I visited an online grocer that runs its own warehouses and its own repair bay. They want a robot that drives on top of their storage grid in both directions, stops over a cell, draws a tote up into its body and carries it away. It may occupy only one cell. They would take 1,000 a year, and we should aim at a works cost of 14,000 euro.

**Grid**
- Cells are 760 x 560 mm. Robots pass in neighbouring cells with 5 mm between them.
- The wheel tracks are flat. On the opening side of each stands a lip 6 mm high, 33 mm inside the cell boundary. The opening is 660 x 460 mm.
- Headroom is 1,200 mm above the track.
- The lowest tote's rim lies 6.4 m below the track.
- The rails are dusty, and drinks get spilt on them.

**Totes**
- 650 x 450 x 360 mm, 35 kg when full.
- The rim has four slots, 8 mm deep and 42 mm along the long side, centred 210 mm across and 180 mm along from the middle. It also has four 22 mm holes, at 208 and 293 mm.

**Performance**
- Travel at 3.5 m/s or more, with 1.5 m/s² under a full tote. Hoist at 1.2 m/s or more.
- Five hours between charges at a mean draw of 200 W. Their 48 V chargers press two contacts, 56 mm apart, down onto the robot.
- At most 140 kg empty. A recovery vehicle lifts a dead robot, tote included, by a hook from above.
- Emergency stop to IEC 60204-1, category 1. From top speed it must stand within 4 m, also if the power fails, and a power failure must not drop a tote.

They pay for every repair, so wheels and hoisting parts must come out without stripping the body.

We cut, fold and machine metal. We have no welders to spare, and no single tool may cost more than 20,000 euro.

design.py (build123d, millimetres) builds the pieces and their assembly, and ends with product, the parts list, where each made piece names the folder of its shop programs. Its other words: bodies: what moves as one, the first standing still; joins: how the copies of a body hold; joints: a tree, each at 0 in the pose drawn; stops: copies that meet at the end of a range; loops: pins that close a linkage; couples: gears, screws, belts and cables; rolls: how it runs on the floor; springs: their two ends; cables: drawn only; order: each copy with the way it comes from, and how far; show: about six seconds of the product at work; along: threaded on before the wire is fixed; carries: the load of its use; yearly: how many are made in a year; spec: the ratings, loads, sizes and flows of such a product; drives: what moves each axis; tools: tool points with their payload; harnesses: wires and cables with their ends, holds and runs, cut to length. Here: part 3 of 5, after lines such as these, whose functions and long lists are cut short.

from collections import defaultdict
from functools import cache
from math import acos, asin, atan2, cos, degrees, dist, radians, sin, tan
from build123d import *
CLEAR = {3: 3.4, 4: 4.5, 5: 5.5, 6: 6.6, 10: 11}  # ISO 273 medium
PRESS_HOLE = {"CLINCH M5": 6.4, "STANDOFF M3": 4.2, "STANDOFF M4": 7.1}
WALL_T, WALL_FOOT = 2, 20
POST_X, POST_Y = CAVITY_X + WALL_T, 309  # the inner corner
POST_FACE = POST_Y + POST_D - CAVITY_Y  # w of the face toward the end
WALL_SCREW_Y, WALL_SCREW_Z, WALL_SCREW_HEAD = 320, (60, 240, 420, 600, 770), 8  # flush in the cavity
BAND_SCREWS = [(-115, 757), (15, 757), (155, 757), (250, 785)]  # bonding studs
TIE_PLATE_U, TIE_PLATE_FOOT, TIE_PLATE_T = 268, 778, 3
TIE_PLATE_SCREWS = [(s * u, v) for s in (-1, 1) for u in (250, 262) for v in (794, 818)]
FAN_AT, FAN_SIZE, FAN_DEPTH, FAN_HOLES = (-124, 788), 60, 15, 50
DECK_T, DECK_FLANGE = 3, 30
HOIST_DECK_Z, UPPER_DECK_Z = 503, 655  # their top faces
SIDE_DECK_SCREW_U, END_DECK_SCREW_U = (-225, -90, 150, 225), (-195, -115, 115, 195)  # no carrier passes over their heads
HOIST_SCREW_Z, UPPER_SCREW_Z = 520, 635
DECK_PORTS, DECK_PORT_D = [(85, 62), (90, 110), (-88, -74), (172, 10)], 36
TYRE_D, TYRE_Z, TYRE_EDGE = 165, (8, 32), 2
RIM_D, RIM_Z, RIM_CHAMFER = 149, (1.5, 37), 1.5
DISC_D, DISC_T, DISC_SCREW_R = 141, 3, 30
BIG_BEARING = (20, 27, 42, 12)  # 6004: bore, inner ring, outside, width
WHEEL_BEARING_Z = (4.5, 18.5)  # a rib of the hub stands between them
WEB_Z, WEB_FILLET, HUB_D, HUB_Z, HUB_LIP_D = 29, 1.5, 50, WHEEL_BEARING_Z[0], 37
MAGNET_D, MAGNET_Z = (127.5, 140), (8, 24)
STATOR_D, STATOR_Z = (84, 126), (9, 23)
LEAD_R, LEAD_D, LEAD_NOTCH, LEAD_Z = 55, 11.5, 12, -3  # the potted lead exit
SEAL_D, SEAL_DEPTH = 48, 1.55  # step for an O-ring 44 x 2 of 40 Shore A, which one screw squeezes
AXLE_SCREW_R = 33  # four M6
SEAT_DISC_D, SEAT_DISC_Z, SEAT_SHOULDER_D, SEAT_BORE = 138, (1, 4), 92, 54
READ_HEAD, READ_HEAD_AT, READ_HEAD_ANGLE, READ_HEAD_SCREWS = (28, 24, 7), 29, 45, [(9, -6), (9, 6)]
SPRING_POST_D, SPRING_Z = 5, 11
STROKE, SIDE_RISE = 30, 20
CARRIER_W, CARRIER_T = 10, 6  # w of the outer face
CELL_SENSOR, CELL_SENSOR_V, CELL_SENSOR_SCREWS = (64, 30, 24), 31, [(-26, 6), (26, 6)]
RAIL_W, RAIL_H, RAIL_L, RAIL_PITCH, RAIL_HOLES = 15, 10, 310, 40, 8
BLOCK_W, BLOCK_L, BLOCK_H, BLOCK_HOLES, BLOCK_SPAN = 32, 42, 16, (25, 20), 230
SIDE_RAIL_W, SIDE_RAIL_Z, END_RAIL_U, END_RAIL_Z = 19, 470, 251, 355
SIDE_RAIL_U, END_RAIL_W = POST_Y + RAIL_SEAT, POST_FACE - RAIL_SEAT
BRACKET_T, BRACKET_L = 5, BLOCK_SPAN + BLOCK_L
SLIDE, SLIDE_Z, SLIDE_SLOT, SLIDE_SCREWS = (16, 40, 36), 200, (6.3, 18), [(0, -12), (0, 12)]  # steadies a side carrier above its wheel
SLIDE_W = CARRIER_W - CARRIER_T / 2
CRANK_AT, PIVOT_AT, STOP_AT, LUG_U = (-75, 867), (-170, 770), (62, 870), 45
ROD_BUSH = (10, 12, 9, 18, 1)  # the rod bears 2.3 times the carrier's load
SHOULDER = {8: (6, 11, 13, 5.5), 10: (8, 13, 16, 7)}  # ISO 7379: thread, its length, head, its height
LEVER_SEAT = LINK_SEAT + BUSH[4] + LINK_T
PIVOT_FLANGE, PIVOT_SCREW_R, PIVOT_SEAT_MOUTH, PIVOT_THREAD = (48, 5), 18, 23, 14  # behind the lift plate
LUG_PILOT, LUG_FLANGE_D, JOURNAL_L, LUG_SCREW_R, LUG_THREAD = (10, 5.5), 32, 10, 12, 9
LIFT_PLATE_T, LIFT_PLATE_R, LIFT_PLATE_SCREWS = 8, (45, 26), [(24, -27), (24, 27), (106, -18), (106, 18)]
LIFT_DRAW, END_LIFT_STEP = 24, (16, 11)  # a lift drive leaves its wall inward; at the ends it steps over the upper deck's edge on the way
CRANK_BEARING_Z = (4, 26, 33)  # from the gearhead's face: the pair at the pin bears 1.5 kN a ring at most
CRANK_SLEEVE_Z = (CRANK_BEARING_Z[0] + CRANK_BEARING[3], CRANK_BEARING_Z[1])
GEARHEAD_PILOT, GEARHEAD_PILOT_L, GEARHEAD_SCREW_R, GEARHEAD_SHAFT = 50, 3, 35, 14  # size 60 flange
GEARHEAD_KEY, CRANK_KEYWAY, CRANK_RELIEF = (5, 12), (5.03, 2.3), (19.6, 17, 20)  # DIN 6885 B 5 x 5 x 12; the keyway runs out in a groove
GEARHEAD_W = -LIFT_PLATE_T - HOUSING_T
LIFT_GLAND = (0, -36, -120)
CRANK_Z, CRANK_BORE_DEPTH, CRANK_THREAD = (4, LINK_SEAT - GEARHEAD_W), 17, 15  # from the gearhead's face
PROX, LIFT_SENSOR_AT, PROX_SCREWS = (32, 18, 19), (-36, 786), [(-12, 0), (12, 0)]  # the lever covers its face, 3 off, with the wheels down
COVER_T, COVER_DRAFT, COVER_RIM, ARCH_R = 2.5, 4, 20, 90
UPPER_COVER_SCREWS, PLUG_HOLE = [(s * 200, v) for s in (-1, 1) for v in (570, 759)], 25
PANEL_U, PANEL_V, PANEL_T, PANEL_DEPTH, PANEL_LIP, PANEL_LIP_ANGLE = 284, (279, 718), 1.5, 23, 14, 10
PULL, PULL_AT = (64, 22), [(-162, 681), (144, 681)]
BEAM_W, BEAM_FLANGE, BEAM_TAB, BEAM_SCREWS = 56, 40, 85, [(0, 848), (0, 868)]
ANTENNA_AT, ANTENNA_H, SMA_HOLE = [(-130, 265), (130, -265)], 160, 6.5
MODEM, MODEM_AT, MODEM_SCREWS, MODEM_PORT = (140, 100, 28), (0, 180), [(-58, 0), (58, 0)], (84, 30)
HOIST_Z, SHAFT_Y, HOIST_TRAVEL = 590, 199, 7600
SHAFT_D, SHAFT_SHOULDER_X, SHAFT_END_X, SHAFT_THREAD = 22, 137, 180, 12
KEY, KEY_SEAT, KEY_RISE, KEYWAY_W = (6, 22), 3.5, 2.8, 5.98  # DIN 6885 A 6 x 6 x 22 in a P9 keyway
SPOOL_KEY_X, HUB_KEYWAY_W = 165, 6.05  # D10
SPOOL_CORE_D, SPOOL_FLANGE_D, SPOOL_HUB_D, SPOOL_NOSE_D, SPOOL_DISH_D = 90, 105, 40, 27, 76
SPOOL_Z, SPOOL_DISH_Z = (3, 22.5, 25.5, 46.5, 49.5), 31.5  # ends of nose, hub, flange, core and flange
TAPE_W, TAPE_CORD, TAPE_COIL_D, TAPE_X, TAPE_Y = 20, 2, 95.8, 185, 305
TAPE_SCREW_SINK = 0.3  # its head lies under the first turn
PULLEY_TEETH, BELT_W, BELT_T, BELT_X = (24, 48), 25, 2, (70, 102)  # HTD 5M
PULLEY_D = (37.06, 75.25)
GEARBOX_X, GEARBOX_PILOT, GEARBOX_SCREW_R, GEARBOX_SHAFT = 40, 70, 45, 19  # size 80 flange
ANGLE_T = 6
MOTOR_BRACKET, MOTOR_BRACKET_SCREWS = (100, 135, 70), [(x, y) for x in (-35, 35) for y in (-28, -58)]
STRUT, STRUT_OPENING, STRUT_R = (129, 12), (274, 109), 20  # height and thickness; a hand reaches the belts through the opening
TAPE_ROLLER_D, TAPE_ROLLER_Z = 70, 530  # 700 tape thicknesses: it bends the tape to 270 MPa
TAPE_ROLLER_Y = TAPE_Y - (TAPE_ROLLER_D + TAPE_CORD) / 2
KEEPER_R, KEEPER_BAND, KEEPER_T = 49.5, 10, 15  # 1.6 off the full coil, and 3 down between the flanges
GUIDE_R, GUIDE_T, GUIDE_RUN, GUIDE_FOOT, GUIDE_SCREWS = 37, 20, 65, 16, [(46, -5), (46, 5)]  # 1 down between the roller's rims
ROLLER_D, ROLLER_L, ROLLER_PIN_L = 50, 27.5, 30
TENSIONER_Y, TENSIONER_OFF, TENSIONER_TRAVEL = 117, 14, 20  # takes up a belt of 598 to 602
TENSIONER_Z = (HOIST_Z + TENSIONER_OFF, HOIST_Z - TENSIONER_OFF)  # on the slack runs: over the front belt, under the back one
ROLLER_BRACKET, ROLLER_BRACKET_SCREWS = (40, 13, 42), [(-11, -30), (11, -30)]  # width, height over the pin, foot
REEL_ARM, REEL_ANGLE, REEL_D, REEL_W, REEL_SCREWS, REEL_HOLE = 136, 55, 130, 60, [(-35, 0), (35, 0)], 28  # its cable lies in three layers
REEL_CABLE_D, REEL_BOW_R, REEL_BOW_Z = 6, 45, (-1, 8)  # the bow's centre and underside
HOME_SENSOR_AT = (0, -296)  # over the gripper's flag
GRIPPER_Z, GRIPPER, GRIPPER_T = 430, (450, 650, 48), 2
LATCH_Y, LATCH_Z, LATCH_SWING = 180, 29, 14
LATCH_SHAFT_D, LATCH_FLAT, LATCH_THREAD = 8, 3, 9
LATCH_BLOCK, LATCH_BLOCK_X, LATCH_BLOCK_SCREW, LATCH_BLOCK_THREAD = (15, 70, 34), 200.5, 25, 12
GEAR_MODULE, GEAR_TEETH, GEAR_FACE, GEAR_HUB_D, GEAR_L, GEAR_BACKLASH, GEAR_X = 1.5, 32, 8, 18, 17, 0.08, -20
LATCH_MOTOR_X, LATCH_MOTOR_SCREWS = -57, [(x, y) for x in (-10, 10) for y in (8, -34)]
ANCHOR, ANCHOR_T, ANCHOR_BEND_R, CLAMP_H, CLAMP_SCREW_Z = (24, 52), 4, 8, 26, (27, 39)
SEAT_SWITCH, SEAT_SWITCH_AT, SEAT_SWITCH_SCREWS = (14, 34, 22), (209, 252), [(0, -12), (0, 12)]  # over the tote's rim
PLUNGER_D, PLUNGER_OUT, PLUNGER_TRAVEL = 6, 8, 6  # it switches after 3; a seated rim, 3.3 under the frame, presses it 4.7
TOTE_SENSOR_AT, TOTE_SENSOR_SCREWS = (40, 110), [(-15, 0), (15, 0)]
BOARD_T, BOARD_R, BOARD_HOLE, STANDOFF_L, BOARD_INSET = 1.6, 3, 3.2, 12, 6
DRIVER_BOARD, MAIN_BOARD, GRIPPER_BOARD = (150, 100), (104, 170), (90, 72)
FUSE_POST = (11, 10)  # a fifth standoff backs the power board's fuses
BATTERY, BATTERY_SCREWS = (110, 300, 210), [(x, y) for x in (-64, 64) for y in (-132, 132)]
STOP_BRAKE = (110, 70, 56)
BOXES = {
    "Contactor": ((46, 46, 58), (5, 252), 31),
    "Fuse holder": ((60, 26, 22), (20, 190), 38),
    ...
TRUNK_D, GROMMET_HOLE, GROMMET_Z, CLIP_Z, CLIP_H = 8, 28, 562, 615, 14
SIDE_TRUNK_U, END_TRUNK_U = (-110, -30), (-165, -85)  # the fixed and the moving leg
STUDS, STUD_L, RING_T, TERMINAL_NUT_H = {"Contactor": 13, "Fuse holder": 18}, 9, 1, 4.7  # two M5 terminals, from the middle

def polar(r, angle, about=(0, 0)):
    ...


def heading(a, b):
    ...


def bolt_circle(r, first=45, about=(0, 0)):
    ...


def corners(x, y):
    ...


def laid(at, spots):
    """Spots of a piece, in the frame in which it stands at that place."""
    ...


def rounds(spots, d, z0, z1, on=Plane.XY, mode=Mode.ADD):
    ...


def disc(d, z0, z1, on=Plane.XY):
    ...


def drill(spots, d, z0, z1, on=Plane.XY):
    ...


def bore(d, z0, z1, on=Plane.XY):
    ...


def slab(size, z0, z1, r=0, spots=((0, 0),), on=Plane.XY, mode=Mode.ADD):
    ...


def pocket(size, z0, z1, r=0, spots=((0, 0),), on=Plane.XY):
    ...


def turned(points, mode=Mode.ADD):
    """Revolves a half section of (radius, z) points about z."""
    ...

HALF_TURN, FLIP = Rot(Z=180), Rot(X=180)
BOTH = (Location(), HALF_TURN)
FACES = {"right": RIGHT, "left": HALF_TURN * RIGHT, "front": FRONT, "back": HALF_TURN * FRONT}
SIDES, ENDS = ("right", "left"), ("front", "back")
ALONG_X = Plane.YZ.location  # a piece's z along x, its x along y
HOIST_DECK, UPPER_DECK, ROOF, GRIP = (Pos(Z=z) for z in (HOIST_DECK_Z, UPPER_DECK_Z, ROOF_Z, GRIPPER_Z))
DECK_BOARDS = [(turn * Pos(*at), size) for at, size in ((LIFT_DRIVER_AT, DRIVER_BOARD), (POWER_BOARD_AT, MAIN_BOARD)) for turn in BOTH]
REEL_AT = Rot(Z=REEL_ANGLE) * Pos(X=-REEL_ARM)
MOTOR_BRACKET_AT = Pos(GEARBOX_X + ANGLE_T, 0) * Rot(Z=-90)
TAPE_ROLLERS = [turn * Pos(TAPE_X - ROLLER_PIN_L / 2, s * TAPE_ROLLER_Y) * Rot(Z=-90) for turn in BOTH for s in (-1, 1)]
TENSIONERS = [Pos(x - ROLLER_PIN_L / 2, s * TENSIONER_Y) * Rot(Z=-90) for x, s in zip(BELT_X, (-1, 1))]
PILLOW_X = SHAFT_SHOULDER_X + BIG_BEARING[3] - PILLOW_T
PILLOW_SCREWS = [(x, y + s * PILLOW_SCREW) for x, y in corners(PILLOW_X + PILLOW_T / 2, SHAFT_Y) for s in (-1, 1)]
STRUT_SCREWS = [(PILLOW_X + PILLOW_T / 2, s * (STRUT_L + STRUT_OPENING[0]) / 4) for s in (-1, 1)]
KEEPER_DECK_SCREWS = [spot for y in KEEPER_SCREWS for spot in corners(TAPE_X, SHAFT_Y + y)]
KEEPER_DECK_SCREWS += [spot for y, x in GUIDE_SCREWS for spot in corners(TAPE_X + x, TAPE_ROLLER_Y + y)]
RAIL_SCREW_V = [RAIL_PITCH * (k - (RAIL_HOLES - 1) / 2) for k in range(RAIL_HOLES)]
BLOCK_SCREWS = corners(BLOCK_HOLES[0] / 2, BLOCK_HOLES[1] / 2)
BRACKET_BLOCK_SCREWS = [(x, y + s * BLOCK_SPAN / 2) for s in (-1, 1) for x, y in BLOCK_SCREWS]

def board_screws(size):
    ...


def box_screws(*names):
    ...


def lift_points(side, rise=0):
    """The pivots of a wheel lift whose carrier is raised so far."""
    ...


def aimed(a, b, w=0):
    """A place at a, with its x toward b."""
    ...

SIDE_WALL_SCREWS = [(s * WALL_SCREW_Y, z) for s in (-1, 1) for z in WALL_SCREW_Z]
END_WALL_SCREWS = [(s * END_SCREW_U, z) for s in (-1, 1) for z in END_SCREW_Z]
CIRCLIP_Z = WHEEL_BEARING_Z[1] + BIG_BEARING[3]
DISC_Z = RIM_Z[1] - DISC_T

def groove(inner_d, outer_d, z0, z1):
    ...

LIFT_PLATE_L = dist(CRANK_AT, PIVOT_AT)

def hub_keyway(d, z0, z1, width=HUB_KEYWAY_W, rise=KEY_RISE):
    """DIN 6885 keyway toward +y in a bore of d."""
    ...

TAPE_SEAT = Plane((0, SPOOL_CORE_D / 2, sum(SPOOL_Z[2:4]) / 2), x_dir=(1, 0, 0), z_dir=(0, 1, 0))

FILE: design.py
# ---------------------------------------------------------------- boards


def bare_board(size, pegs=()):
    with BuildPart() as board:
        slab(size, 0, BOARD_T, BOARD_R)
        drill(board_screws(size), BOARD_HOLE, 0, BOARD_T)
        if pegs:
            drill(pegs, 3, 0, BOARD_T)
    return board.part


@cache
def make_driver_board():
    """With holes for the pegs of its angled Molex sockets."""
    pegs = []
    for kind, (x, y, turn), nets in SOCKETS["Driver board"].values():
        half_row = 4.2 * (len(nets) - 2) / 4
        pegs += laid(Pos(x, y) * Rot(Z=turn), [(-half_row, -6.6), (half_row, -6.6)] if "Mini" in kind else [(0, -4.6)])
    return bare_board(DRIVER_BOARD, pegs)


@cache
def make_power_board():
    with BuildPart() as board:
        add(bare_board(MAIN_BOARD))
        drill([FUSE_POST], BOARD_HOLE, 0, BOARD_T)
    return board.part


@cache
def make_controller_board():
    return bare_board(MAIN_BOARD)


@cache
def make_gripper_board():
    return bare_board(GRIPPER_BOARD)


# ---------------------------------------------------------------- standard parts


def hexagon(across, z0, z1, mode=Mode.ADD):
    with BuildSketch(Plane.XY.offset(z0)) as plan:
        RegularPolygon(across / 2, 6, major_radius=False)
    extrude(plan.sketch, z1 - z0, mode=mode)


def shank(d, length):
    tip = min(0.12 * d, 0.6)
    return [(0, -length), (d / 2 - tip, -length), (d / 2, tip - length)]


@cache
def make_button_screw(d, length):
    head, key = {3: (5.7, 2), 4: (7.6, 2.5), 5: (9.5, 3), 6: (10.5, 4)}[d]
    high = 0.55 * d
    with BuildPart() as screw:
        turned([*shank(d, length), (d / 2, 0), (head / 2, 0), (head / 2, 0.15 * high), (0.42 * head, 0.5 * high), (0.25 * head, high), (0, high)])
        hexagon(key, 0.3 * high, high, Mode.SUBTRACT)
    return screw.part


@cache
def make_cap_screw(d, length):
    head, key = {3: (5.5, 2.5), 4: (7, 3), 5: (8.5, 4), 6: (10, 5)}[d]
    with BuildPart() as screw:
        turned([*shank(d, length), (d / 2, 0), (head / 2, 0), (head / 2, d), (0, d)])
        hexagon(key, 0.45 * d, d, Mode.SUBTRACT)
    return screw.part


@cache
def make_sunk_screw(d, length):
    with BuildPart() as screw:
        turned([*shank(d, length), (d / 2, -0.62 * d), (1.12 * d, 0), (0, 0)])
        hexagon({4: 2.5, 5: 3, 6: 4}[d], -0.44 * d, 0, Mode.SUBTRACT)
    return screw.part


@cache
def make_shoulder_screw(d, length):
    """ISO 7379; z = 0 is the shoulder's seat."""
    (size, reach, head, high), r = SHOULDER[d], d / 2 - 0.02
    with BuildPart() as screw:
        turned([*shank(size, reach), (size / 2, 0), (r, 0), (r, length), (head / 2, length), (head / 2, length + high), (0, length + high)])
        hexagon(d / 2, length + 2, length + high, Mode.SUBTRACT)
    return screw.part


@cache
def make_deck_screw():
    """Its low head passes behind the carriers."""
    with BuildPart() as screw:
        turned([*shank(5, 8), (2.5, 0), (4.5, 0), (4.5, 1.5), (0, 1.5)])
        hexagon(3, -0.5, 1.5, Mode.SUBTRACT)
    return screw.part

@cache
def make_wall_screw():
    """Its small head sinks flush in the 2 mm wall."""
    with BuildPart() as screw:
        turned([*shank(5, 10), (2.5, 2.5 - WALL_SCREW_HEAD / 2), (WALL_SCREW_HEAD / 2, 0), (0, 0)])
        hexagon(2.5, -2, 0, Mode.SUBTRACT)
    return screw.part


@cache
def make_panel_screw():
    with BuildPart() as screw:
        turned([*shank(4, 8), (2, 0), (7, 0), (7, 2), (6, 3), (0, 3)])
        hexagon(3, 0.8, 3, Mode.SUBTRACT)
    return screw.part


@cache
def make_spring_post(eye):
    """The spring's hook goes through the eye, which runs along x."""
    with BuildPart() as post:
        disc(4, -4, 0)
        hexagon(7, 0, 1.5)
        slab((SPRING_POST_D, SPRING_POST_D), 1.5, eye + 4.5, 1)
        drill([(0, eye)], 2, -SPRING_POST_D, SPRING_POST_D, Plane.YZ)
    return post.part


@cache
def make_set_screw(d, length):
    with BuildPart() as screw:
        turned([*shank(d, length), (d / 2, 0), (0, 0)])
        hexagon(d / 2, -0.39 * length, 0, Mode.SUBTRACT)
    return screw.part


@cache
def make_nut(d, across, high):
    with BuildPart() as nut:
        hexagon(across, 0, high)
        bore(d, 0, high)
    return nut.part


@cache
def make_ring(inside, outside, high):
    with BuildPart() as ring:
        disc(outside, 0, high)
        bore(inside, 0, high)
    return ring.part


@cache
def make_o_ring(inside, cord):
    with BuildPart() as ring:
        Torus((inside + cord) / 2, cord / 2)
    return ring.part


@cache
def make_circlip(inside, outside, t):
    with BuildPart() as clip:
        add(make_ring(inside, outside, t))
        pocket((outside / 2, 3), 0, t, 0, [(outside / 2, 0)])
    return clip.part


def make_inner_ring(bearing):
    return make_ring(bearing[0], bearing[1], bearing[3])


def make_outer_ring(bearing):
    return make_ring(bearing[1] + 0.1, bearing[2], bearing[3])


@cache
def make_lock_nut_m6():
    with BuildPart() as nut:
        hexagon(10, 0, 5.2)
        disc(9, 5.2, 7)
        bore(6, 0, 7)
    return nut.part


@cache
def make_clinch_nut():
    with BuildPart() as nut:
        disc(8.7, 0, 2)
        disc(PRESS_HOLE["CLINCH M5"], -0.9, 0)
        bore(5, -1, 2)
    return nut.part


@cache
def make_spacer(d, length, stud):
    """Hexagon spacer, male and female."""
    with BuildPart() as spacer:
        hexagon(d + 3, 0, length)
        disc(d, -stud, 0)
        bore(d, length - 8, length)
    return spacer.part


@cache
def make_bush(size):
    inside, outside, length, collar, collar_t = size
    with BuildPart() as bush:
        disc(collar, 0, collar_t)
        disc(outside + 0.04, 0, length)
        bore(inside + 0.02, 0, length)
    return bush.part


@cache
def make_key():
    with BuildPart() as key:
        with BuildSketch(Plane.ZX):
            SlotOverall(KEY[1], KEY[0])
        extrude(amount=KEY[0])
    return key.part


@cache
def make_grommet(hole, t):
    with BuildPart() as grommet:
        disc(hole + 3, -1.5, t + 1.5)
        groove(hole, hole + 3, 0, t)
        bore(hole - 4, -1.5, t + 1.5)
    return grommet.part


@cache
def make_blanking_plug():
    with BuildPart() as plug:
        turned([(0, 1.5), (13, 1.5), (15, 0), (PLUG_HOLE / 2, 0), (PLUG_HOLE / 2, -COVER_T), (13.1, -COVER_T), (12, -4.5), (10.5, -4.5), (10.5, 0), (0, 0)])
    return plug.part


@cache
def make_buffer(d, high, stud):
    with BuildPart() as buffer:
        disc(d, 0, high)
        fillet(buffer.edges().sort_by(Axis.Z)[-1], 2)
        disc(6, -stud, 0)
    return buffer.part


@cache
def make_rubbing_pad():
    with BuildPart() as pad:
        turned([(0, 0), (10, 0), (8.4, -6), (0, -6)])
    return pad.part


@cache
def make_flush_pull():
    with BuildPart() as pull:
        slab(PULL, 0, 1.5, 3)
        slab((PULL[0] - 6, PULL[1] - 6), -12, 0, 2)
        rounds([(s * (PULL[1] / 2 - 3), -PANEL_T - 0.5) for s in (-1, 1)], 1, -12, 12, Plane.YZ)  # beads that snap behind the sheet
        pocket((PULL[0] - 9, PULL[1] - 9), -10.5, 1.5, 2)
    return pull.part


@cache
def make_cable_clip():
    """Stand-off clip with a barbed foot; the cable runs along y."""
    with BuildPart() as clip:
        slab((12, 10), 0, CLIP_H)
        rounds([(0, CLIP_H)], 12, -5, 5, Plane.XZ)
        drill([(0, CLIP_H)], TRUNK_D, -5, 5, Plane.XZ)
        turned([(0, 0), (2.2, 0), (2.2, -WALL_T), (2.75, -WALL_T), (1.6, -6), (0, -6)])
        pocket((1.6, 8), -6, 0)
    return clip.part


# ---------------------------------------------------------------- bought units


@cache
def make_guide_rail():
    with BuildPart() as rail:
        slab((RAIL_W, RAIL_L), 0, RAIL_H)
        pocket((2, RAIL_L), 5.5, 7.5, 0, [(s * RAIL_W / 2, 0) for s in (-1, 1)])
        drill([(0, v) for v in RAIL_SCREW_V], 3.5, 0, RAIL_H)
        drill([(0, v) for v in RAIL_SCREW_V], 6, 5.5, RAIL_H)
    return rail.part


@cache
def make_guide_block():
    with BuildPart() as block:
        slab((BLOCK_W, BLOCK_L), 4, BLOCK_H)
        pocket((RAIL_W + 0.1, BLOCK_L), 0, RAIL_H + 0.05)
        slab((1.9, BLOCK_L), 5.55, 7.45, 0, [(s * RAIL_W / 2, 0) for s in (-1, 1)])
        drill(BLOCK_SCREWS, 3, BLOCK_H - 4, BLOCK_H)
    return block.part


@cache
def make_wheel_stator():
    """Laminations, potted winding heads with the Hall and encoder board, and the lead exit on +x."""
    low, top = STATOR_Z
    with BuildPart() as stator:
        disc(STATOR_D[1] - 3, low - 4, top + 3.5)
        bore(SEAT_SHOULDER_D + 3, 0, RIM_Z[1])
        disc(STATOR_D[1], low, top)
        bore(STATOR_D[0], low, top)
        rounds([(LEAD_R, 0)], LEAD_D, LEAD_Z - 3, low - 4)
        slab((13, LEAD_D), *SEAT_DISC_Z, 0, [(LEAD_R + 6.5, 0)])  # closes the carrier's notch
    return stator.part


@cache
def make_lift_motor():
    """Flange, planetary gearhead, motor, brake and encoder; z = 0 is the flange's face."""
    with BuildPart() as motor:
        slab((62, 62), -8, 0, 7)
        turned([(0, GEARHEAD_PILOT_L), (GEARHEAD_PILOT / 2, GEARHEAD_PILOT_L), (GEARHEAD_PILOT / 2, 0), (30, 0), (30, -58), (28.5, -58), (28.5, -108), (27, -108), (27, -138), (25, -140), (0, -140)])
        rounds([(0, LIFT_GLAND[2])], 12, 20, -LIFT_GLAND[1], Plane.XZ)
        bore(17.1, -20, GEARHEAD_PILOT_L)
        drill(bolt_circle(GEARHEAD_SCREW_R), CLEAR[5], -8, 0)
    return motor.part


@cache
def make_lift_motor_shaft():
    (width, length), start = GEARHEAD_KEY, CRANK_Z[0] + 0.5
    with BuildPart() as shaft:
        disc(17, -20, CRANK_Z[0] - 0.5)
        disc(GEARHEAD_SHAFT - 0.02, 0, 20)
        chamfer(shaft.edges().sort_by(Axis.Z)[-1], 0.5)
        slab((width, width), start, start + length, 0, [(0, GEARHEAD_SHAFT / 2 - 0.5)])
    return shaft.part


HOIST_GLANDS = (-195, -226)


@cache
def make_hoist_motor():
    """Planetary gearbox, servo motor with brake, and encoder cap; z = 0 is the gearbox's face."""
    with BuildPart() as motor:
        slab((80, 80), -22, 0, 8)
        disc(GEARBOX_PILOT, 0, 3)
        disc(76, -240, 0)
        slab((80, 80), -212, -68, 12)
        rounds([(0, z) for z in HOIST_GLANDS], 14, 30, 48, Plane.YZ)
        bore(25.1, -30, 3)
        drill(bolt_circle(GEARBOX_SCREW_R), 6, -14, 0)
    return motor.part


MOTOR_PULLEY_X, MOTOR_PULLEY_L = sum(BELT_X) / 2, BELT_X[1] - BELT_X[0] + BELT_W + 5


@cache
def make_hoist_motor_shaft():
    seat = MOTOR_PULLEY_X - MOTOR_PULLEY_L / 2 - GEARBOX_X
    with BuildPart() as shaft:
        disc(25, -30, seat)
        disc(GEARBOX_SHAFT - 0.02, seat, seat + 45)
        slab((KEY[0] - 0.02, KEY[0]), seat + 4, seat + 40, 0, [(0, GEARBOX_SHAFT / 2 - KEY_SEAT + KEY[0] / 2)])
    return shaft.part


def pulley_rim(teeth, d, length):
    disc(d, -length / 2, length / 2)
    drill([polar(d / 2 - 0.6, 360 * k / teeth) for k in range(teeth)], 3.2, -length / 2, length / 2)
    for z in (-length / 2, length / 2 - 1.5):
        disc(d + 7, z, z + 1.5)


@cache
def make_motor_pulley():
    with BuildPart() as pulley:
        pulley_rim(PULLEY_TEETH[0], PULLEY_D[0], MOTOR_PULLEY_L)
        disc(PULLEY_D[0] + 7, -3, 3)
        bore(GEARBOX_SHAFT, -MOTOR_PULLEY_L, MOTOR_PULLEY_L)
        hub_keyway(GEARBOX_SHAFT, -MOTOR_PULLEY_L, MOTOR_PULLEY_L)
        bore(4, 0, 30, Plane.YZ)
    return pulley.part


@cache
def make_shaft_pulley():
    with BuildPart() as pulley:
        pulley_rim(PULLEY_TEETH[1], PULLEY_D[1], BELT_W + 5)
        disc(40, -27, 0)
        bore(SHAFT_D + 0.02, -30, 30)
        hub_keyway(SHAFT_D, -30, 30)
        drill([(0, -21)], 6, 0, 30, Plane.YZ)
    return pulley.part


def belt_loop(wheels):
    """The area inside a band that runs anticlockwise round wheels of (centre, radius); a negative radius presses it in."""
    runs = []
    for (a, ra), (b, rb) in zip(wheels, wheels[1:] + wheels[:1]):
        normal = heading(a, b) - degrees(acos((ra - rb) / dist(a, b)))
        runs.append((polar(ra, normal, a), polar(rb, normal, b)))
    with BuildSketch() as loop:
        with BuildLine():
            for run, following in zip(runs, runs[1:] + runs[:1]):
                TangentArc(run[1], following[0], tangent=Line(*run) % 1)
        make_face()
    return loop.sketch


@cache
def make_belt():
    wheels = [((0, 0), PULLEY_D[0] / 2), ((TENSIONER_Y, -TENSIONER_OFF), -ROLLER_D / 2 - BELT_T), ((SHAFT_Y, 0), PULLEY_D[1] / 2)]
    with BuildPart() as belt:
        extrude(belt_loop([(at, r + BELT_T) for at, r in wheels]), BELT_W / 2, both=True)
        extrude(belt_loop(wheels), BELT_W / 2, both=True, mode=Mode.SUBTRACT)
    return belt.part


REEL_H = REEL_D / 2 + 6


@cache
def make_cable_reel():
    """The roller bow on its guide arm lets the cable down over the gripper's middle, bent to 7.5 diameters."""
    bow_x, (centre, underside) = REEL_ARM - REEL_BOW_R, REEL_BOW_Z
    with BuildPart() as reel:
        rounds([(bow_x, centre)], 2 * REEL_BOW_R + REEL_CABLE_D, -8, 8, Plane.XZ)
        split(bisect_by=Plane.XY.offset(underside))
        slab((90, REEL_W), 0, 12, 4)
        rounds([(0, REEL_H)], REEL_D, -REEL_W / 2, REEL_W / 2, Plane.XZ)
        rounds([(0, REEL_H)], 44, -REEL_W / 2 - 18, 0, Plane.XZ)
        slab((bow_x, 14), 18, 38, 0, [(bow_x / 2, 0)])
        drill(REEL_SCREWS, 5, 0, 10)
    return reel.part


@cache
def make_cable_anchor():
    with BuildPart() as anchor:
        turned([(0, 0), (13, 0), (13, 24), (6, 28), (4, 44), (0, 44)])
        bore(5, 0, 10)
    return anchor.part


@cache
def make_latch_motor():
    """Worm gearbox with its motor; the origin lies under the output shaft."""
    axis = LATCH_Z - GRIPPER_T
    with BuildPart() as motor:
        slab((34, 58), 0, axis + 18, 3, [(0, -13)])
        rounds([(0, axis)], 31, 40, 97, Plane.XZ)
        drill([(0, axis)], LATCH_SHAFT_D + 0.06, -8, 17, Plane.YZ)
        drill(LATCH_MOTOR_SCREWS, 4, 0, 8)
    return motor.part


@cache
def make_latch_motor_shaft():
    with BuildPart() as shaft:
        disc(LATCH_SHAFT_D, -8, GEAR_X - LATCH_MOTOR_X)
        pocket((LATCH_SHAFT_D, 2), 20, 40, 0, [(0, LATCH_FLAT + 1)])
    return shaft.part


@cache
def make_proximity_sensor():
    with BuildPart() as sensor:
        slab(PROX, 0, PROX[2], 2)
        disc(6, -6, 0)
        drill(PROX_SCREWS, 3, 0, 8)
    return sensor.part


@cache
def make_cell_sensor():
    with BuildPart() as sensor:
        slab(CELL_SENSOR, 0, CELL_SENSOR[2], 2)
        pocket((24, 12), CELL_SENSOR[1] / 2 - 1, CELL_SENSOR[1], 2, [(0, 15)], Plane.XZ)
        drill(CELL_SENSOR_SCREWS, CLEAR[3], 0, CELL_SENSOR[2])
        drill(CELL_SENSOR_SCREWS, 6.5, 4.5, CELL_SENSOR[2])
    return sensor.part


@cache
def make_read_head():
    with BuildPart() as head:
        slab(READ_HEAD, 0, READ_HEAD[2], 2)
        drill(READ_HEAD_SCREWS, CLEAR[3], 0, READ_HEAD[2])
        drill(READ_HEAD_SCREWS, 6.5, 4.5, READ_HEAD[2])
    return head.part


@cache
def make_tote_sensor():
    with BuildPart() as sensor:
        slab((38, 20), 0, 18, 2)
        disc(11, -1, 0)
        drill(TOTE_SENSOR_SCREWS, 3, 0, 8)
    return sensor.part


@cache
def make_seat_switch():
    with BuildPart() as switch:
        slab(SEAT_SWITCH, 0, SEAT_SWITCH[2], 2)
        bore(PLUNGER_D + 0.06, 0, 2 * PLUNGER_D + PLUNGER_TRAVEL)
        drill(SEAT_SWITCH_SCREWS, 3, 0, 8)
    return switch.part


@cache
def make_seat_plunger():
    with BuildPart() as plunger:
        disc(PLUNGER_D, -GRIPPER_T - PLUNGER_OUT, 2 * PLUNGER_D)
        fillet(plunger.edges().sort_by(Axis.Z)[0], 2)
    return plunger.part


def on_box(name, x, y):
    return Plane((x, y, BOXES[name][0][2]), x_dir=(0, 1, 0), z_dir=(0, 0, 1))


def facing(origin, out):
    return Plane(origin, x_dir=(1, 0, 0), z_dir=out)


# The sockets of bought units: plug and mouth; and each plug's room in its socket
DOWN = (0, 0, -1)
UNIT_SOCKETS = {
    "Hoist drive": {
        name: (by, on_box("Hoist drive", x, y))
        for name, by, x, y in (("supply", "XT60", 45, 22), ("control", "Micro-Fit 2x3", 45, -5), ("resistor", "Mini-Fit 2x1", 25, 25), ("motor", "Mega-Fit 2x3", -48, -15), ("encoder", "JST PA 6", -48, 20), ("hold-up", "JST XH 2", -36, 32))
    },
    "Computer": {name: (by, on_box("Computer", x, y)) for name, by, x, y in (("supply", "Mini-Fit 2x2", -45, 20), ("network", "RJ45", 25, 25), ("aerial", "SMA", 42, -20))},
    "Battery": {name: (by, facing((x, s * BATTERY[1] / 2, z), (0, s, 0))) for name, by, s, x, z in (("main", "SB50", 1, -10, 145), ("logic", "Nano-Fit 2x2", 1, 38, 120), ("switch", "JST XH 2", 1, 38, 175), ("charge", "XT60", -1, 0, 145))},
    "Radio modem": {"network": ("RJ45", facing((15, 0, 0), DOWN)), "aerial": ("SMA", facing((-25, 0, 0), DOWN))},
    "Lamp": {"supply": ("JST XH 3", facing((0, 0, -22), DOWN))},
    "Stop button": {"contacts": ("JST XH 4", facing((0, 0, -40), DOWN))},
    "Main switch": {"contacts": ("JST XH 2", facing((0, 0, -30), DOWN))},
}
PLUG_ROOM = {
    "XT60": (16, 8.6, 8),
    "SB50": (36, 16.5, 15),
    "Nano-Fit 2x2": (6.5, 7, 6),
    "Micro-Fit 2x3": (10.4, 7.4, 6),
    "Mini-Fit 2x1": (6, 10, 9),
    "Mini-Fit 2x2": (10, 10, 9),
    "Mega-Fit 2x3": (19, 13.5, 11),
    "JST PA 6": (14.5, 6, 6),
    "JST XH 2": (7.9, 6, 6),
    "JST XH 3": (10.4, 6, 6),
    "JST XH 4": (12.9, 6, 6),
    "RJ45": (14, 13.5, 13),
    "SMA": (8.5, 8.5, 4),
}


def sockets(name):
    for by, mouth in UNIT_SOCKETS.get(name, {}).values():
        pocket(PLUG_ROOM[by], -PLUG_ROOM[by][2], 0, on=mouth)
        slab((PLUG_ROOM[by][0] - 4, 1.5), -PLUG_ROOM[by][2], -0.5, on=mouth)


@cache
def make_battery():
    with BuildPart() as battery:
        slab(BATTERY, 3, BATTERY[2], 6)
        chamfer(battery.faces().sort_by(Axis.Z)[-1].edges(), 3)
        pocket((26, 120), BATTERY[2] - 22, BATTERY[2], 6, [(-23, 0), (23, 0)])
        slab((2 * BATTERY_SCREWS[-1][0] + 16, 20), 0, 4, 2, [(0, y) for _, y in BATTERY_SCREWS[:2]])
        drill(BATTERY_SCREWS, CLEAR[5], 0, 4)
        sockets("Battery")
    return battery.part


@cache
def make_box(name):
    size, _, screw_x = BOXES[name]
    with BuildPart() as box:
        slab(size, 0, size[2], 3)
        slab((2 * screw_x + 12, min(size[1] - 8, 40)), 0, 4, 2)
        drill([(-screw_x, 0), (screw_x, 0)], CLEAR[5], 0, 4)
        if name in STUDS:
            rounds([(-STUDS[name], 0), (STUDS[name], 0)], 5, size[2], size[2] + STUD_L)
        else:
            pocket((size[0] / 3, 3), size[2] - 5, size[2], 0, [(-size[0] / 12, 7 * k) for k in range(1 - size[1] // 16, size[1] // 16)])
        sockets(name)
    return box.part


FAN_CORNERS = corners(FAN_HOLES / 2, FAN_HOLES / 2)
FAN_SCREWS, GUARD_SCREWS, GUARD_T = FAN_CORNERS[::2], FAN_CORNERS[1::2], 2


@cache
def make_fan():
    with BuildPart() as fan:
        slab((FAN_SIZE, FAN_SIZE), -FAN_DEPTH, 0, 4)
        bore(FAN_SIZE - 3, -FAN_DEPTH, 0)
        disc(26, -FAN_DEPTH, 0)
        slab((FAN_SIZE - 2, 3), -3, 0, 0, [Rot(Z=a) for a in (0, 90)])
        with Locations(*[Rot(Z=360 * k / 7) * Pos(19, 0, -9) * Rot(X=35) for k in range(7)]):
            Box(16, 13, 1)
        drill(FAN_CORNERS, 4, -FAN_DEPTH, 0)
    return fan.part


@cache
def make_fan_guard():
    with BuildPart() as guard:
        slab((FAN_SIZE, FAN_SIZE), 0, GUARD_T, 4)
        for d in (22, 35, 48):
            groove(d, d + 9, 0, GUARD_T)
        slab((FAN_SIZE - 2, 2), 0, GUARD_T, 0, [Rot(Z=a) for a in (45, 135)])
        drill(FAN_CORNERS, CLEAR[4], 0, GUARD_T)
    return guard.part


@cache
def make_radio_modem():
    with BuildPart() as modem:
        slab(MODEM, 0, MODEM[2], 8)
        fillet(modem.faces().sort_by(Axis.Z)[-1].edges(), 3)
        drill(MODEM_SCREWS, 5, 0, 10)
        sockets("Radio modem")
    return modem.part


@cache
def make_lamp():
    with BuildPart() as lamp:
        disc(60, 0, 42)
        fillet(lamp.edges().sort_by(Axis.Z)[-1], 27)
        disc(22, -22, 0)
        sockets("Lamp")
    return lamp.part


@cache
def make_stop_button():
    with BuildPart() as button:
        turned([(0, -40), (11, -40), (11, 0), (15, 0), (15, 14), (11, 16), (11, 24), (20, 27), (20, 37), (15, 43), (0, 45)])
        sockets("Stop button")
    return button.part


@cache
def make_main_switch():
    with BuildPart() as switch:
        turned([(0, -30), (11, -30), (11, 0), (15, 0), (15, 4), (12, 7), (0, 7)])
        pocket((9, 2), -6, 7)
        sockets("Main switch")
    return switch.part


BRAKE_SCREWS = [(0, s * (BEAM_SCREWS[1][1] - BEAM_SCREWS[0][1]) / 2) for s in (-1, 1)]


@cache
def make_stop_brake():
    """A contactor that closes without current, and its resistor, in a finned case. Its auxiliary contact and thermal switch lie in series with the main contactor's coil."""
    with BuildPart() as brake:
        slab(STOP_BRAKE, 0, STOP_BRAKE[2], 3)
        pocket((3, STOP_BRAKE[1]), STOP_BRAKE[2] - 6, STOP_BRAKE[2], 0, [(8 * k, 0) for k in range(-5, 6)])
        drill(BRAKE_SCREWS, 5, 0, 10)
    return brake.part


@cache
def make_antenna():
    with BuildPart() as antenna:
        turned([(0, -12), (3.175, -12), (3.175, 0), (7, 0), (7, 24), (5.5, 30), (4.5, ANTENNA_H - 3), (3, ANTENNA_H), (0, ANTENNA_H)])
    return antenna.part


# ---------------------------------------------------------------- assembly

places, bodies = defaultdict(list), defaultdict(list, frame=[])
order, joins, joints, loops, couples, drives, cables, springs, stops = ([] for _ in range(9))
role = {}  # the copies that joints and harnesses refer to


def point(at, *local):
    return [round(v, 3) for v in (at * Pos(*local or (0, 0, 0))).position]


def way(at, *local):
    return [round(v, 5) for v in (at * Pos(*local or (0, 0, 1))).position - at.position]


def copy(piece, at, body="frame"):
    places[piece].append(at)
    bodies[body].append(f"{piece}-{len(places[piece])}")
    return bodies[body][-1]


def fit(steps, piece, ats, body="frame", come=(0, 0, 1), travel=60, join=None, **words):
    """Places copies of a piece and brings them in one step, from a direction of their own frame. Gives the first."""
    ats = ats if isinstance(ats, list) else [ats]
    names = [copy(piece, at, body) for at in ats]
    steps.append({"put": names, **(words or ({"from": way(ats[0], *come), "travel": travel} if steps else {}))})
    joins.extend([name, *join] for name in names if join)
    return names[0]


def mount(steps, name, group, direction=None, travel=None, **words):
    steps += [{"group": name, "steps": group}, {"put": ["@" + name], **(words or {"from": direction, "travel": travel})}]


def over(at, spots, z=0):
    return [at * Pos(x, y, z) for x, y in spots]


def under(at, spots, z=0):
    return [place * FLIP for place in over(at, spots, z)]


def hinge(body, on, at, **words):
    joints.append({"name": body, "type": "hinge", "on": on, "moves": body, "at": point(at), "axis": way(at), **words})


def fit_bearing(steps, size, at, inner_body, outer_body, seat):
    """Presses a ball bearing into its seat, and gives its inner ring."""
    inner, outer = copy(f"Inner ring {size}", at, inner_body), copy(f"Outer ring {size}", at, outer_body)
    steps.append({"put": [inner, outer], "from": way(at), "travel": 40})
    joins.append([outer, seat, "press"])
    return inner


def fit_board(steps, piece, size, at, sheet, body="frame"):
    """at: the middle of the board, on the far face of the sheet that takes its standoffs."""
    screws = board_screws(size) + [FUSE_POST] * (piece == "Power board")
    fit(steps, "Board standoff", over(at, screws), body, (0, 0, -1), 20, (sheet, "press"))
    board = fit(steps, piece, at * Pos(Z=STANDOFF_L), body)
    fit(steps, "Button screw M3x8", over(at, screws, STANDOFF_L + BOARD_T), body)
    return board


def fit_boxes(steps, deck, at, *names):
    fit(steps, "Clinch nut M5", under(at, box_screws(*names), -DECK_T), join=(deck, "press"))
    for name in names:
        fit(steps, name, at * Pos(*BOXES[name][1]), travel=160)
    fit(steps, "Button screw M5x10", over(at, box_screws(*names), 4))


def build_hoist_shaft(name, y, belt_x):
    steps, at = [], Pos(0, y, HOIST_Z) * ALONG_X
    shaft = fit(steps, "Hoist shaft", at, name)
    fit(steps, "Key", at * Pos(0, SHAFT_D / 2 - KEY_SEAT, belt_x), name, (0, 1, 0), 20, (shaft, "press"))
    role[name, "pulley"] = fit(steps, "Shaft pulley", at * Pos(Z=belt_x), name, travel=150)
    fit(steps, "Set screw M6x8", at * Pos(SHAFT_D / 2 + 8, 0, belt_x - 21) * Rot(Y=90), name)
    for k, end in enumerate((at, at * Rot(Y=180))):
        pillow, spool_at = [], end * Pos(Z=SHAFT_SHOULDER_X + BIG_BEARING[3])
        block = fit(pillow, "Bearing block", end * Pos(Z=PILLOW_X))
        joins.append([fit_bearing(pillow, 6004, end * Pos(Z=SHAFT_SHOULDER_X), name, "frame", block), shaft, "press"])
        mount(steps, f"{name} bearing {k + 1}", pillow, way(end), 60)
        fit(steps, "Key", end * Pos(0, BIG_BEARING[0] / 2 - KEY_SEAT, SPOOL_KEY_X), name, (0, 1, 0), 40, (shaft, "press"))
        role[name, "spool"] = spool = fit(steps, "Spool", spool_at, name)
        fit(steps, "Spool washer", spool_at * Pos(Z=SPOOL_DISH_Z), name)
        fit(steps, "Button screw M6x12", spool_at * Pos(Z=SPOOL_DISH_Z + 2), name)
        fit(steps, "Sunk screw M4x8", spool_at * TAPE_SEAT.location * Pos(Z=-TAPE_SCREW_SINK), name)
        fit(steps, "Tape", end * Pos(Z=TAPE_X - TAPE_W / 2), name, join=(spool, "linked"), in_place="wound")
    hinge(name, "frame", at * FLIP)
    mount(order, name, steps, [0, 0, 1], 160)


def deck_screws(name, z):
    return [(u, z) for u in (SIDE_DECK_SCREW_U if name in SIDES else END_DECK_SCREW_U)]


def build_hoist():
    """The hoist is serviced in place. Tensioners, strut, keepers, guides and bearing blocks unscrew from the cavity;
    belts and tapes pass through the hand holes, behind the side panels."""
    deck = fit(order, "Hoist deck", HOIST_DECK)
    for name, face in FACES.items():
        fit(order, "Clinch nut M5", under(face, deck_screws(name, HOIST_SCREW_Z), -DECK_T), travel=20, join=(deck, "press"))
    fit_boxes(order, deck, HOIST_DECK, "Hoist drive", "Braking resistor", "Hold-up module")
    fit(order, "Gripper buffer", under(HOIST_DECK, corners(LATCH_BLOCK_X, LATCH_Y), -DECK_T))
    fit(order, "Lock nut M6", over(HOIST_DECK, corners(LATCH_BLOCK_X, LATCH_Y)))
    role["home"] = fit(order, "Proximity sensor", under(HOIST_DECK, [HOME_SENSOR_AT], -DECK_T))
    fit(order, "Button screw M3x8", over(HOIST_DECK * Pos(*HOME_SENSOR_AT), PROX_SCREWS))
    idlers = [(f"tape roller {k}", "Tape roller", "Roller bracket", at, TAPE_ROLLER_Z) for k, at in enumerate(TAPE_ROLLERS, 1)]
    idlers += [(f"{end} tensioner", "Roller", "Tensioner bracket", at, z) for end, at, z in zip(ENDS, TENSIONERS, TENSIONER_Z)]
    for name, piece, bracket, at, z in idlers:
        steps, bushed, foot = [], [], HOIST_DECK * at
        axle = foot * Pos(Z=z - HOIST_DECK_Z) * Rot(X=-90)
        near = axle * Pos(Z=(ROLLER_PIN_L - ROLLER_L) / 2)
        roller = fit(bushed, piece, near, name)
        for end in (near, near * Pos(Z=ROLLER_L) * FLIP):
            fit(bushed, "Bush 10", end * Pos(Z=-ROD_BUSH[4]), name, (0, 0, -1), 20, (roller, "press"))
        fit(steps, bracket, foot)
        mount(steps, f"bushed {name}", bushed, way(axle), 40)
        fit(steps, "Shoulder screw 10x30", axle)
        fit(steps, "Thin nut M8", axle * Pos(Z=-ANGLE_T) * FLIP)
        hinge(name, "frame", axle)
        mount(order, name, steps, [0, 0, 1], 80)
        fit(order, "Button screw M6x10", under(foot, ROLLER_BRACKET_SCREWS, -DECK_T))
    steps, motor_at, pulley_at = [], Pos(GEARBOX_X, 0, HOIST_Z) * ALONG_X, Pos(MOTOR_PULLEY_X, 0, HOIST_Z) * ALONG_X
    motor = [copy("Hoist motor", motor_at), copy("Hoist motor shaft", motor_at, "hoist")]
    steps.append({"put": motor})
    fit(steps, "Motor bracket", HOIST_DECK * MOTOR_BRACKET_AT, come=(0, 1, 0), travel=140)
    fit(steps, "Cap screw M6x16", over(motor_at, bolt_circle(GEARBOX_SCREW_R), ANGLE_T), travel=80)
    pulley = fit(steps, "Motor pulley", pulley_at, "hoist")
    fit(steps, "Set screw M4x5", pulley_at * Pos(GEARBOX_SHAFT / 2 + 4.99, 0) * Rot(Y=90), "hoist")
    mount(order, "hoist motor", steps, [0, 0, 1], 80)
    fit(order, "Button screw M6x10", under(HOIST_DECK * MOTOR_BRACKET_AT, MOTOR_BRACKET_SCREWS, -DECK_T))
    fit(order, "Cable reel", HOIST_DECK * REEL_AT, path=[way(REEL_AT, -70, 0, 0), [0, 0, 160]])
    fit(order, "Button screw M5x12", under(HOIST_DECK * REEL_AT, REEL_SCREWS, -DECK_T))
    shafts = [("front shaft", -1, BELT_X[0]), ("back shaft", 1, BELT_X[1])]
    for name, s, x in shafts:
        build_hoist_shaft(name, s * SHAFT_Y, x)
        belt = fit(order, "Belt", Pos(x, 0, HOIST_Z) * Rot(X=90 - 90 * s) * ALONG_X, in_place="wound")
        fit(order, "Button screw M6x16", under(HOIST_DECK, [spot for spot in PILLOW_SCREWS if spot[1] * s > 0], -DECK_T))
        couples.append({"follows": name, "drive": "hoist", "between": [role[name, "pulley"], pulley], "belt": belt})
    for at in (turn * Pos(X=s * TAPE_X) * ALONG_X for turn in BOTH for s in (-1, 1)):
        fit(order, "Spool keeper", at * Pos(SHAFT_Y, HOIST_Z, -KEEPER_T / 2), path=[way(at, -KEEPER_R, 0, 0), [0, 0, 160]])
        fit(order, "Tape guide", at * Pos(TAPE_ROLLER_Y, TAPE_ROLLER_Z, -GUIDE_T / 2), come=(0, 1, 0), travel=160)
    fit(order, "Button screw M4x12", under(HOIST_DECK, KEEPER_DECK_SCREWS, -DECK_T))
    fit(order, "Hoist strut", HOIST_DECK * Pos(X=STRUT_SCREWS[0][0] - STRUT[1] / 2) * ALONG_X, come=(0, 1, 0), travel=160)
    fit(order, "Button screw M6x16", under(HOIST_DECK, STRUT_SCREWS, -DECK_T))

    # Both shafts turn the same way: the back tapes leave over their spools, the front tapes under them.
    spool_r, outlet = (SPOOL_CORE_D + TAPE_COIL_D) / 4, [0, 0, HOIST_DECK_Z + REEL_BOW_Z[1]]
    hinge("hoist", "frame", motor_at * FLIP, range=[0, round(HOIST_TRAVEL / HOIST_FEED)])
    drives.append({"joint": "hoist", "by": motor, "rated": 11.5, "peak": 34, "speed": 3600, "brake": True})
    # The gripper hangs on its four corner tapes, not on the middle cable, and their coils shrink from 96 to 91 across
    joints.append({"name": "gripper", "type": "cord", "on": "frame", "moves": "gripper", "at": outlet, "axis": [0, 0, -1], "range": [0, HOIST_TRAVEL]})
    couples.append({"follows": "gripper", "drive": "back shaft", "ratio": radians(spool_r), "drum": role["back shaft", "spool"]})
    for x, y in corners(TAPE_X, TAPE_Y):
        s, r = y / TAPE_Y, (TAPE_ROLLER_D + TAPE_CORD) / 2
        spool, roller = (SHAFT_Y, HOIST_Z), (TAPE_Y - r, TAPE_ROLLER_Z)
        normal = heading(spool, roller) + degrees(acos((s * TAPE_COIL_D / 2 - r) / dist(spool, roller)))
        wrap = [(polar(s * TAPE_COIL_D / 2, normal, spool), normal)] + [(polar(r, normal * k / 3, roller), normal * k / 3) for k in (3, 2, 1, 0)]
        through = [["frame", [x, s * a, z], [0, s * sin(radians(angle)), -cos(radians(angle))]] for (a, z), angle in wrap]
        for run in (through, [through[-1], ["gripper", [x, y, GRIPPER_Z + ANCHOR[1]], [0, 0, -1]]]):
            cables.append({"d": TAPE_CORD, "finish": "stainless steel", "through": run})
    cables.append({"d": REEL_CABLE_D, "finish": "black rubber", "through": [["frame", outlet, [0, 0, -1]], ["gripper", [0, 0, GRIPPER_Z + 46], [0, 0, -1]]]})


HOIST_FEED = radians((SPOOL_CORE_D + TAPE_COIL_D) / 4) * PULLEY_TEETH[0] / PULLEY_TEETH[1]  # mm of tape a degree of the gearbox


def rise_of(name):
    return SIDE_RISE if name in SIDES else 0


def rail_at(name, s):
    """The middle of a rail's underside, on the right (1) or left (-1) of a face."""
    if name in SIDES:
        return FACES[name] * Plane((s * SIDE_RAIL_U, SIDE_RAIL_Z, SIDE_RAIL_W), x_dir=(0, 0, 1), z_dir=(-s, 0, 0)).location
    return FACES[name] * Pos(s * END_RAIL_U, END_RAIL_Z, END_RAIL_W) * BOTH[s > 0]


def bracket_at(name, s):
    return Pos(Z=rise_of(name) - STROKE / 2) * rail_at(name, s) * Pos(Z=BLOCK_H)


def fit_guide(steps, name, s):
    fit(steps, "Guide rail", rail_at(name, s), travel=20)
    fit(steps, "Cap screw M3x10", over(rail_at(name, s), [(0, v) for v in RAIL_SCREW_V], 5.5), travel=20)
    for end in (-1, 1):
        at = bracket_at(name, s) * Pos(0, end * BLOCK_SPAN / 2, -BLOCK_H)
        fit(steps, "Guide block", at, f"{name} carrier", path=[way(at, 0, end * 80, 0), way(at, 0, 0, 40)])

def screw_bracket(steps, name, s):
    fit(steps, "Cap screw M3x8", over(bracket_at(name, s), BRACKET_BLOCK_SCREWS, BRACKET_T), f"{name} carrier", travel=45)


def fit_lever_stop(steps, name):
    face, p = FACES[name], lift_points(name in SIDES)
    role[name, "lift sensor"] = fit(steps, "Proximity sensor", face * Pos(*p["sensor"], WALL_T))
    fit(steps, "Button screw M3x8", under(face * Pos(*p["sensor"]), PROX_SCREWS))
    fit(steps, "Lever post", face * Pos(*p["stop"], WALL_T))
    fit(steps, "Button screw M6x12", under(face, [p["stop"]]))
    fit(steps, "Lever buffer", face * Pos(*p["stop"], LEVER_SEAT))


def build_side(name):
    """A side wall and its two posts are screwed together on the bench."""
    face, steps = FACES[name], []
    role[name, "wall"] = wall = fit(steps, "Side wall", face)
    fit(steps, "Wall grommet", face * Pos(SIDE_TRUNK_U[0], GROMMET_Z), join=(wall, "snap"))
    for s, piece in ((1, "Post A"), (-1, "Post B")):
        post, slide_at = [], face * Plane((s * POST_Y, SLIDE_Z, SLIDE_W), x_dir=(0, 0, 1), z_dir=(-s, 0, 0)).location
        role[name, s] = fit(post, piece, BOTH[name == "left"] * Pos(POST_X, s * POST_Y))
        fit_guide(post, name, s)
        fit(post, "Side guide bracket", bracket_at(name, s), f"{name} carrier", travel=30)
        screw_bracket(post, name, s)
        fit(post, "Carrier slide", slide_at)
        fit(post, "Cap screw M3x25", over(slide_at, SLIDE_SCREWS, SLIDE[2] - SLIDE_SLOT[1]))
        mount(steps, f"{name} {piece.lower()}", post, way(face), 60)
    fit(steps, "Wall screw", under(face, SIDE_WALL_SCREWS))
    mount(order, f"{name} wall", steps, way(face), 80)
    fit(order, "Deck screw", over(face, deck_screws(name, HOIST_SCREW_Z), WALL_T))


def build_end(name):
    """An end wall drops into the posts' rebates and is screwed from outside."""
    face, steps = FACES[name], []
    role[name, "wall"] = wall = fit(steps, "End wall", face)
    fit(steps, "Cover standoff", over(face, UPPER_COVER_SCREWS), come=(0, 0, -1), join=(wall, "press"))
    role[name, "fan"] = fit(steps, "Fan", face * Pos(*FAN_AT), come=(0, 0, -1))
    fit(steps, "Button screw M4x10", over(face * Pos(*FAN_AT), FAN_SCREWS, WALL_T))
    guard_at = face * Pos(*FAN_AT, -FAN_DEPTH - GUARD_T)
    fit(steps, "Fan guard", guard_at, come=(0, 0, -1))
    fit(steps, "Button screw M4x10", under(guard_at, GUARD_SCREWS))
    fit_lever_stop(steps, name)
    fit(steps, "Wall grommet", face * Pos(END_TRUNK_U[0], GROMMET_Z), join=(wall, "snap"))
    mount(order, f"{name} wall", steps, way(face), 80)
    fit(order, "Button screw M4x10", over(face, END_WALL_SCREWS, WALL_T))
    fit(order, "Deck screw", over(face, deck_screws(name, HOIST_SCREW_Z), WALL_T))
    for s in (-1, 1):
        fit_guide(order, name, s)
    fit(order, "Tie plate", face * Pos(Z=POST_FACE))
    fit(order, "Tie plate screw", over(face, TIE_PLATE_SCREWS, POST_FACE + TIE_PLATE_T))


def build_upper_deck():
    steps = []
    deck = fit(steps, "Upper deck", UPPER_DECK)
    for name in SIDES:
        fit(steps, "Clinch nut M5", under(FACES[name], deck_screws(name, UPPER_SCREW_Z), -DECK_T), travel=20, join=(deck, "press"))
    fit(steps, "Clinch nut M5", under(UPPER_DECK, BATTERY_SCREWS, -DECK_T), join=(deck, "press"))
    fit_boxes(steps, deck, UPPER_DECK, "Contactor", "Fuse holder", "Converter", "Computer")
    fit(steps, "Deck grommet", over(UPPER_DECK, DECK_PORTS, -DECK_T), join=(deck, "snap"))
    for piece, (at, size) in zip(("Driver board", "Driver board", "Power board", "Controller board"), DECK_BOARDS):
        fit_board(steps, piece, size, UPPER_DECK * at * Pos(Z=-DECK_T), deck)
    mount(order, "upper deck", steps, [0, 0, 1], 300)
    for name in SIDES:
        fit(order, "Deck screw", over(FACES[name], deck_screws(name, UPPER_SCREW_Z), WALL_T))
        fit_lever_stop(order, name)
        fit(order, "Bonding screw", over(FACES[name], BAND_SCREWS, WALL_T))
        fit(order, "Terminal nut", under(FACES[name], BAND_SCREWS), travel=20)


def lift_motor_at(name):
    """The gland points down on the sides, and along the wall at the ends."""
    p = lift_points(name in SIDES)
    return FACES[name] * aimed(p["crank"], p["pivot"], GEARHEAD_W) * Rot(Z=135)


def crank_angle(rise):
    """From the dead centre at which the wheels are down."""
    down, now = (heading(CRANK_AT, lift_points(True, v)["pin"]) for v in (0, rise))
    return abs((now - down + 180) % 360 - 180)


def crank_steps(at, body):
    """The bearings are pressed on by their inner rings, up to the crank's collar and the sleeve."""
    steps = []
    crank = fit(steps, "Crank", at, body)
    for z in reversed(CRANK_BEARING_Z):
        if z < CRANK_SLEEVE_Z[0]:
            fit(steps, "Crank sleeve", at * Pos(Z=CRANK_SLEEVE_Z[0]), body, DOWN)
        rings = [copy("Inner ring 6805", at * Pos(Z=z), body), copy("Outer ring 6805", at * Pos(Z=z))]
        steps.append({"put": rings, "from": way(at, *DOWN), "travel": 50})
        joins.append([rings[0], crank, "press"])
    return steps


def build_lift_drive(name):
    """Built on the bench, all from behind the plate. The crank slides into its housing with its bearings, and the motor's keyed shaft into the crank."""
    face, side, steps, body = FACES[name], name in SIDES, [], f"{name} lift"
    p, inward = lift_points(side, rise_of(name)), way(FACES[name], *DOWN)
    plate_at, crank_at = face * aimed(p["crank"], p["pivot"]), face * aimed(p["crank"], p["pin"], GEARHEAD_W)
    post_at = plate_at * Pos(LIFT_PLATE_L, 0, -LIFT_PLATE_T)
    fit(steps, "Lift plate", plate_at * Pos(Z=-LIFT_PLATE_T))
    fit(steps, "Pivot post", post_at, come=DOWN)
    fit(steps, "Cap screw M5x12", under(post_at, bolt_circle(PIVOT_SCREW_R), -PIVOT_FLANGE[1]))
    fit(steps, "Crank housing", plate_at * Pos(Z=GEARHEAD_W), come=DOWN)
    mount(steps, f"{name} crank", crank_steps(crank_at, body), inward, 60)
    fit(steps, "Wave washer", crank_at * Pos(Z=GEARHEAD_PILOT_L), come=DOWN)
    motor = [copy("Lift motor", lift_motor_at(name)), copy("Lift motor shaft", crank_at, body)]
    steps.append({"put": motor, "from": inward, "travel": 40})
    fit(steps, "Cap screw M5x35", under(plate_at, bolt_circle(GEARHEAD_SCREW_R, 0), GEARHEAD_W - 8), travel=170)
    first, step = END_LIFT_STEP
    moves = [(0, 0, -LIFT_DRAW)] if side else [(0, 0, -first), (0, step, 0), (0, 0, first - LIFT_DRAW)]
    mount(order, body, steps, path=[way(face, *move) for move in moves] + [[0, 0, 400]])
    fit(order, "Button screw M5x8", over(plate_at, LIFT_PLATE_SCREWS, WALL_T))
    # The crank's angle counts up as the wheels rise.
    hand = 1 if side else -1
    role[name, "lift motor"], role[name, "crank range"] = motor[0], [round(crank_angle(end) - crank_angle(rise_of(name)), 1) for end in (0, STROKE)]
    hinge(body, "frame", crank_at * Rot(X=90 + 90 * hand), range=role[name, "crank range"])
    drives.append({"joint": body, "by": motor, "rated": 18, "peak": 40, "speed": 450, "brake": True})


def lifts(names, end):
    return {f"{name} lift": role[name, "crank range"][end] for name in names}


def build_wheel(steps, name, carrier, at):
    """A hub motor; at: its axle on the carrier's face, with x toward the leads' slot."""
    unit, rotor = [], []
    axle = fit(unit, "Axle", at, carrier)
    seat = fit(unit, "Stator carrier", at, carrier)
    role[name] = stator = fit(unit, "Wheel stator", at, carrier, join=(seat, "glue"))
    shell = fit(rotor, "Wheel shell", at, name)
    role[name, "tyre"] = fit(rotor, "Tyre", at, name, join=(shell, "overmould"))
    fit(rotor, "Wheel code ring", at * Pos(Z=WEB_Z - 1.5), name, (0, 0, -1), join=(shell, "glue"))
    magnets = fit(rotor, "Wheel rotor", at * Pos(Z=MAGNET_Z[0]), name, (0, 0, -1), join=(shell, "glue"))
    for seat_at in (at * Pos(Z=HUB_Z + BIG_BEARING[3]) * FLIP, at * Pos(Z=WHEEL_BEARING_Z[1])):
        fit_bearing(rotor, 6004, seat_at, carrier, name, shell)
    mount(unit, f"{name} rotor", rotor, way(at), 40)
    fit(unit, "Axle circlip", at * Pos(Z=CIRCLIP_Z), carrier, join=(axle, "snap"))
    fit(unit, "Cover seal", at * Pos(Z=DISC_Z - SEAL_DEPTH / 2), name)
    fit(unit, "Wheel cover", at * Pos(Z=DISC_Z), name)
    fit(unit, "Wheel cover screw", at * Pos(DISC_SCREW_R, 0, RIM_Z[1]), name)
    mount(steps, name, unit, way(at), 50)
    fit(steps, "Sunk screw M6x20", under(at, bolt_circle(AXLE_SCREW_R), -CARRIER_T), carrier)
    # Wheels of one set count their turns the same way round.
    hinge(name, carrier, at * Pos(Z=sum(TYRE_Z) / 2) * Rot(X=180 * (name.split()[0] in ("front", "right"))))
    drives.append({"joint": name, "by": [stator, magnets], "rated": 4, "peak": 12, "speed": 2780})


def fit_keeper(steps, screw, seat, body):
    """Washer and screw on the end of a journal."""
    fit(steps, "Journal washer", seat * Pos(Z=JOURNAL_L), body)
    fit(steps, screw, seat * Pos(Z=JOURNAL_L + 1), body)
